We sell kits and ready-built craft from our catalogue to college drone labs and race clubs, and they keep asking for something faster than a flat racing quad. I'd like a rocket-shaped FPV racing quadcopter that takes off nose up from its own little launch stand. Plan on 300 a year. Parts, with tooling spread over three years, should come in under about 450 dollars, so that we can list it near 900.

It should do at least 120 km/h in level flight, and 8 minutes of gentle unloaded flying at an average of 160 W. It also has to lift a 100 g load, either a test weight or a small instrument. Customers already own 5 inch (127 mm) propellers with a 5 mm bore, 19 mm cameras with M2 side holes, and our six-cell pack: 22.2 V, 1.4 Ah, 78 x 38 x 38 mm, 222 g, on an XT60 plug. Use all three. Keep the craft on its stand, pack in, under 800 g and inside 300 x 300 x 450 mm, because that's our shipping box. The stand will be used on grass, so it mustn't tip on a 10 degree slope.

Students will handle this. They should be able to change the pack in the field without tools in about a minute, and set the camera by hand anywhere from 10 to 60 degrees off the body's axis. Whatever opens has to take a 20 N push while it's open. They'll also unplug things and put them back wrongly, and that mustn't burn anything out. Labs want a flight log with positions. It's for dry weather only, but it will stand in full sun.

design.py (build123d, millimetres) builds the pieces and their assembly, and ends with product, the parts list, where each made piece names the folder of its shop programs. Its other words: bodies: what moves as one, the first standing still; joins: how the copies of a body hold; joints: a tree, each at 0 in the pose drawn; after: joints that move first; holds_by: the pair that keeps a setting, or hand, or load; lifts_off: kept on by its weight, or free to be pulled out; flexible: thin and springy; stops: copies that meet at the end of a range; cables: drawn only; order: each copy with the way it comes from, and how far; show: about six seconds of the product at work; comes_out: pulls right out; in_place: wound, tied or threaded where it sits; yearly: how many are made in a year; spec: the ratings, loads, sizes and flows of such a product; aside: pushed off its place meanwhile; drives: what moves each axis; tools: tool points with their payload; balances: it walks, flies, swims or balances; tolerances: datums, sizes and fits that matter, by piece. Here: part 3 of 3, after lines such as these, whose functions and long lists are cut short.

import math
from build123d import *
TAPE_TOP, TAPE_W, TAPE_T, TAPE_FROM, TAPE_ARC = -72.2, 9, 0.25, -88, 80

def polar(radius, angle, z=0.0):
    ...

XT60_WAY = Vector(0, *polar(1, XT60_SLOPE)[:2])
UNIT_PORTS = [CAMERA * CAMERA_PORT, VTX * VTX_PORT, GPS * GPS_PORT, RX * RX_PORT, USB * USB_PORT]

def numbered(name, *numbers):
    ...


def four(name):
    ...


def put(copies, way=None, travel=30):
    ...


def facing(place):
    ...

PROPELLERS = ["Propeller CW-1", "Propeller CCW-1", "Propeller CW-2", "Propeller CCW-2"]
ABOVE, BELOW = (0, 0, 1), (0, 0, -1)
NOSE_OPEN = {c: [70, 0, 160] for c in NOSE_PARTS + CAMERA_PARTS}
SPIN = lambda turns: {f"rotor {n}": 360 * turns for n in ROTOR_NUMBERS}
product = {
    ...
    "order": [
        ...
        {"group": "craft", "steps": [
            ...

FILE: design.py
            {"group": "body", "steps": [put("Finned body-1"), put(four("Frame insert"), BELOW)]},
            put("@body", ABOVE, 200), put(four("Frame screw"), BELOW),
            {"group": "tail", "steps": [put("Tail cone-1"), put("Antenna tape-1", polar(1, TAPE_FROM + TAPE_ARC / 2))]},
            put("@tail", BELOW, 60), put(four("Tail screw"), BELOW, 60),

            {"group": "nose", "steps": [  # built beside the body, on the loom's upper end
                put("Nose-1"), put("Latch grip-1", BELOW, 8), put(numbered("Cradle insert", 1, 2), BELOW, 45),
                {"group": "cradle", "steps": [
                    put("Camera cradle-1"), put(four("Transmitter insert"), BELOW), put(numbered("Adapter insert", 1, 2), (-1, 0, 0)),
                    put("Video transmitter-1", BELOW), put(four("Transmitter screw"), BELOW), put("Video plug-4", facing(UNIT_PORTS[1]), 8),
                    put("Foam pad-1", (1, 0, 0)), put("Satellite module-1", (1, 0, 0)), put("Signal plug-3", facing(UNIT_PORTS[2]), 8),
                    put("USB adapter-1", (-1, 0, 0)), put(numbered("Adapter screw", 1, 2), (-1, 0, 0)), put("Adapter plug-2", facing(UNIT_PORTS[4]), 8),
                    put(["Camera-1", "Camera lens-1"], ABOVE), put("Video plug-3", facing(UNIT_PORTS[0]), 4),
                    *[put(f"Camera {part}-{n}", (0, side, 0)) for n, side in ((1, 1), (2, -1)) for part in ("washer", "screw")]]},
                put("@cradle", BELOW, 75), put(numbered("Cradle screw", 1, 2), BELOW, 45),
                put("Video antenna-1", (0, 1, 0)), {"put": numbered("Cable tie", 2, 3), "in_place": "tied"}]},
            put("@nose", ABOVE), put("Hinge pin-1", (0, -1, 0)),
            put(PROPELLERS, BELOW, 20), put(four("Propeller nut"), BELOW),
            # Nothing is live until here. The pack is strapped to its sled on the bench; it ships unplugged, and the pilot mates the XT60 before each flight
            {"group": "sled", "steps": [put("Battery sled-1"), put("Battery pad-1", (0, -1, 0), 45), put("Battery-1", (0, -1, 0), 45), put("Battery socket-1", (0, -1, 0)),
                                        {"put": ["Battery strap-1"], "in_place": "wound"}]},
            {**put("@sled", ABOVE, 180), "aside": NOSE_OPEN}, {**put("Power plug-1", XT60_WAY), "aside": NOSE_OPEN},
            put("Latch pin-1", (0, -1, 0), 35)]},
        put("@craft", ABOVE, 50),
    ],
    "show": [{"move": {"camera tilt": -20}, "seconds": 0.8},
             {"move": SPIN(3), "seconds": 1.2},
             {"move": {**SPIN(11), "lift-off.slide": 120}, "seconds": 2},
             {"move": SPIN(16), "seconds": 1, "steady": True},
             {"move": {**SPIN(23), "lift-off.slide": 0}, "seconds": 2},
             {"move": {"camera tilt": 0}, "seconds": 0.8}],
    "spec": {"size": [None, None, 440], "grams": 780,
             "volts": 22.2, "watts": 160, "run_hours": 0.133, "use": "outdoor",
             "loads": [{"joint": "nose hinge", "newtons": 20}]},  # a fingertip on the open nose, or a USB plug pushed home
}
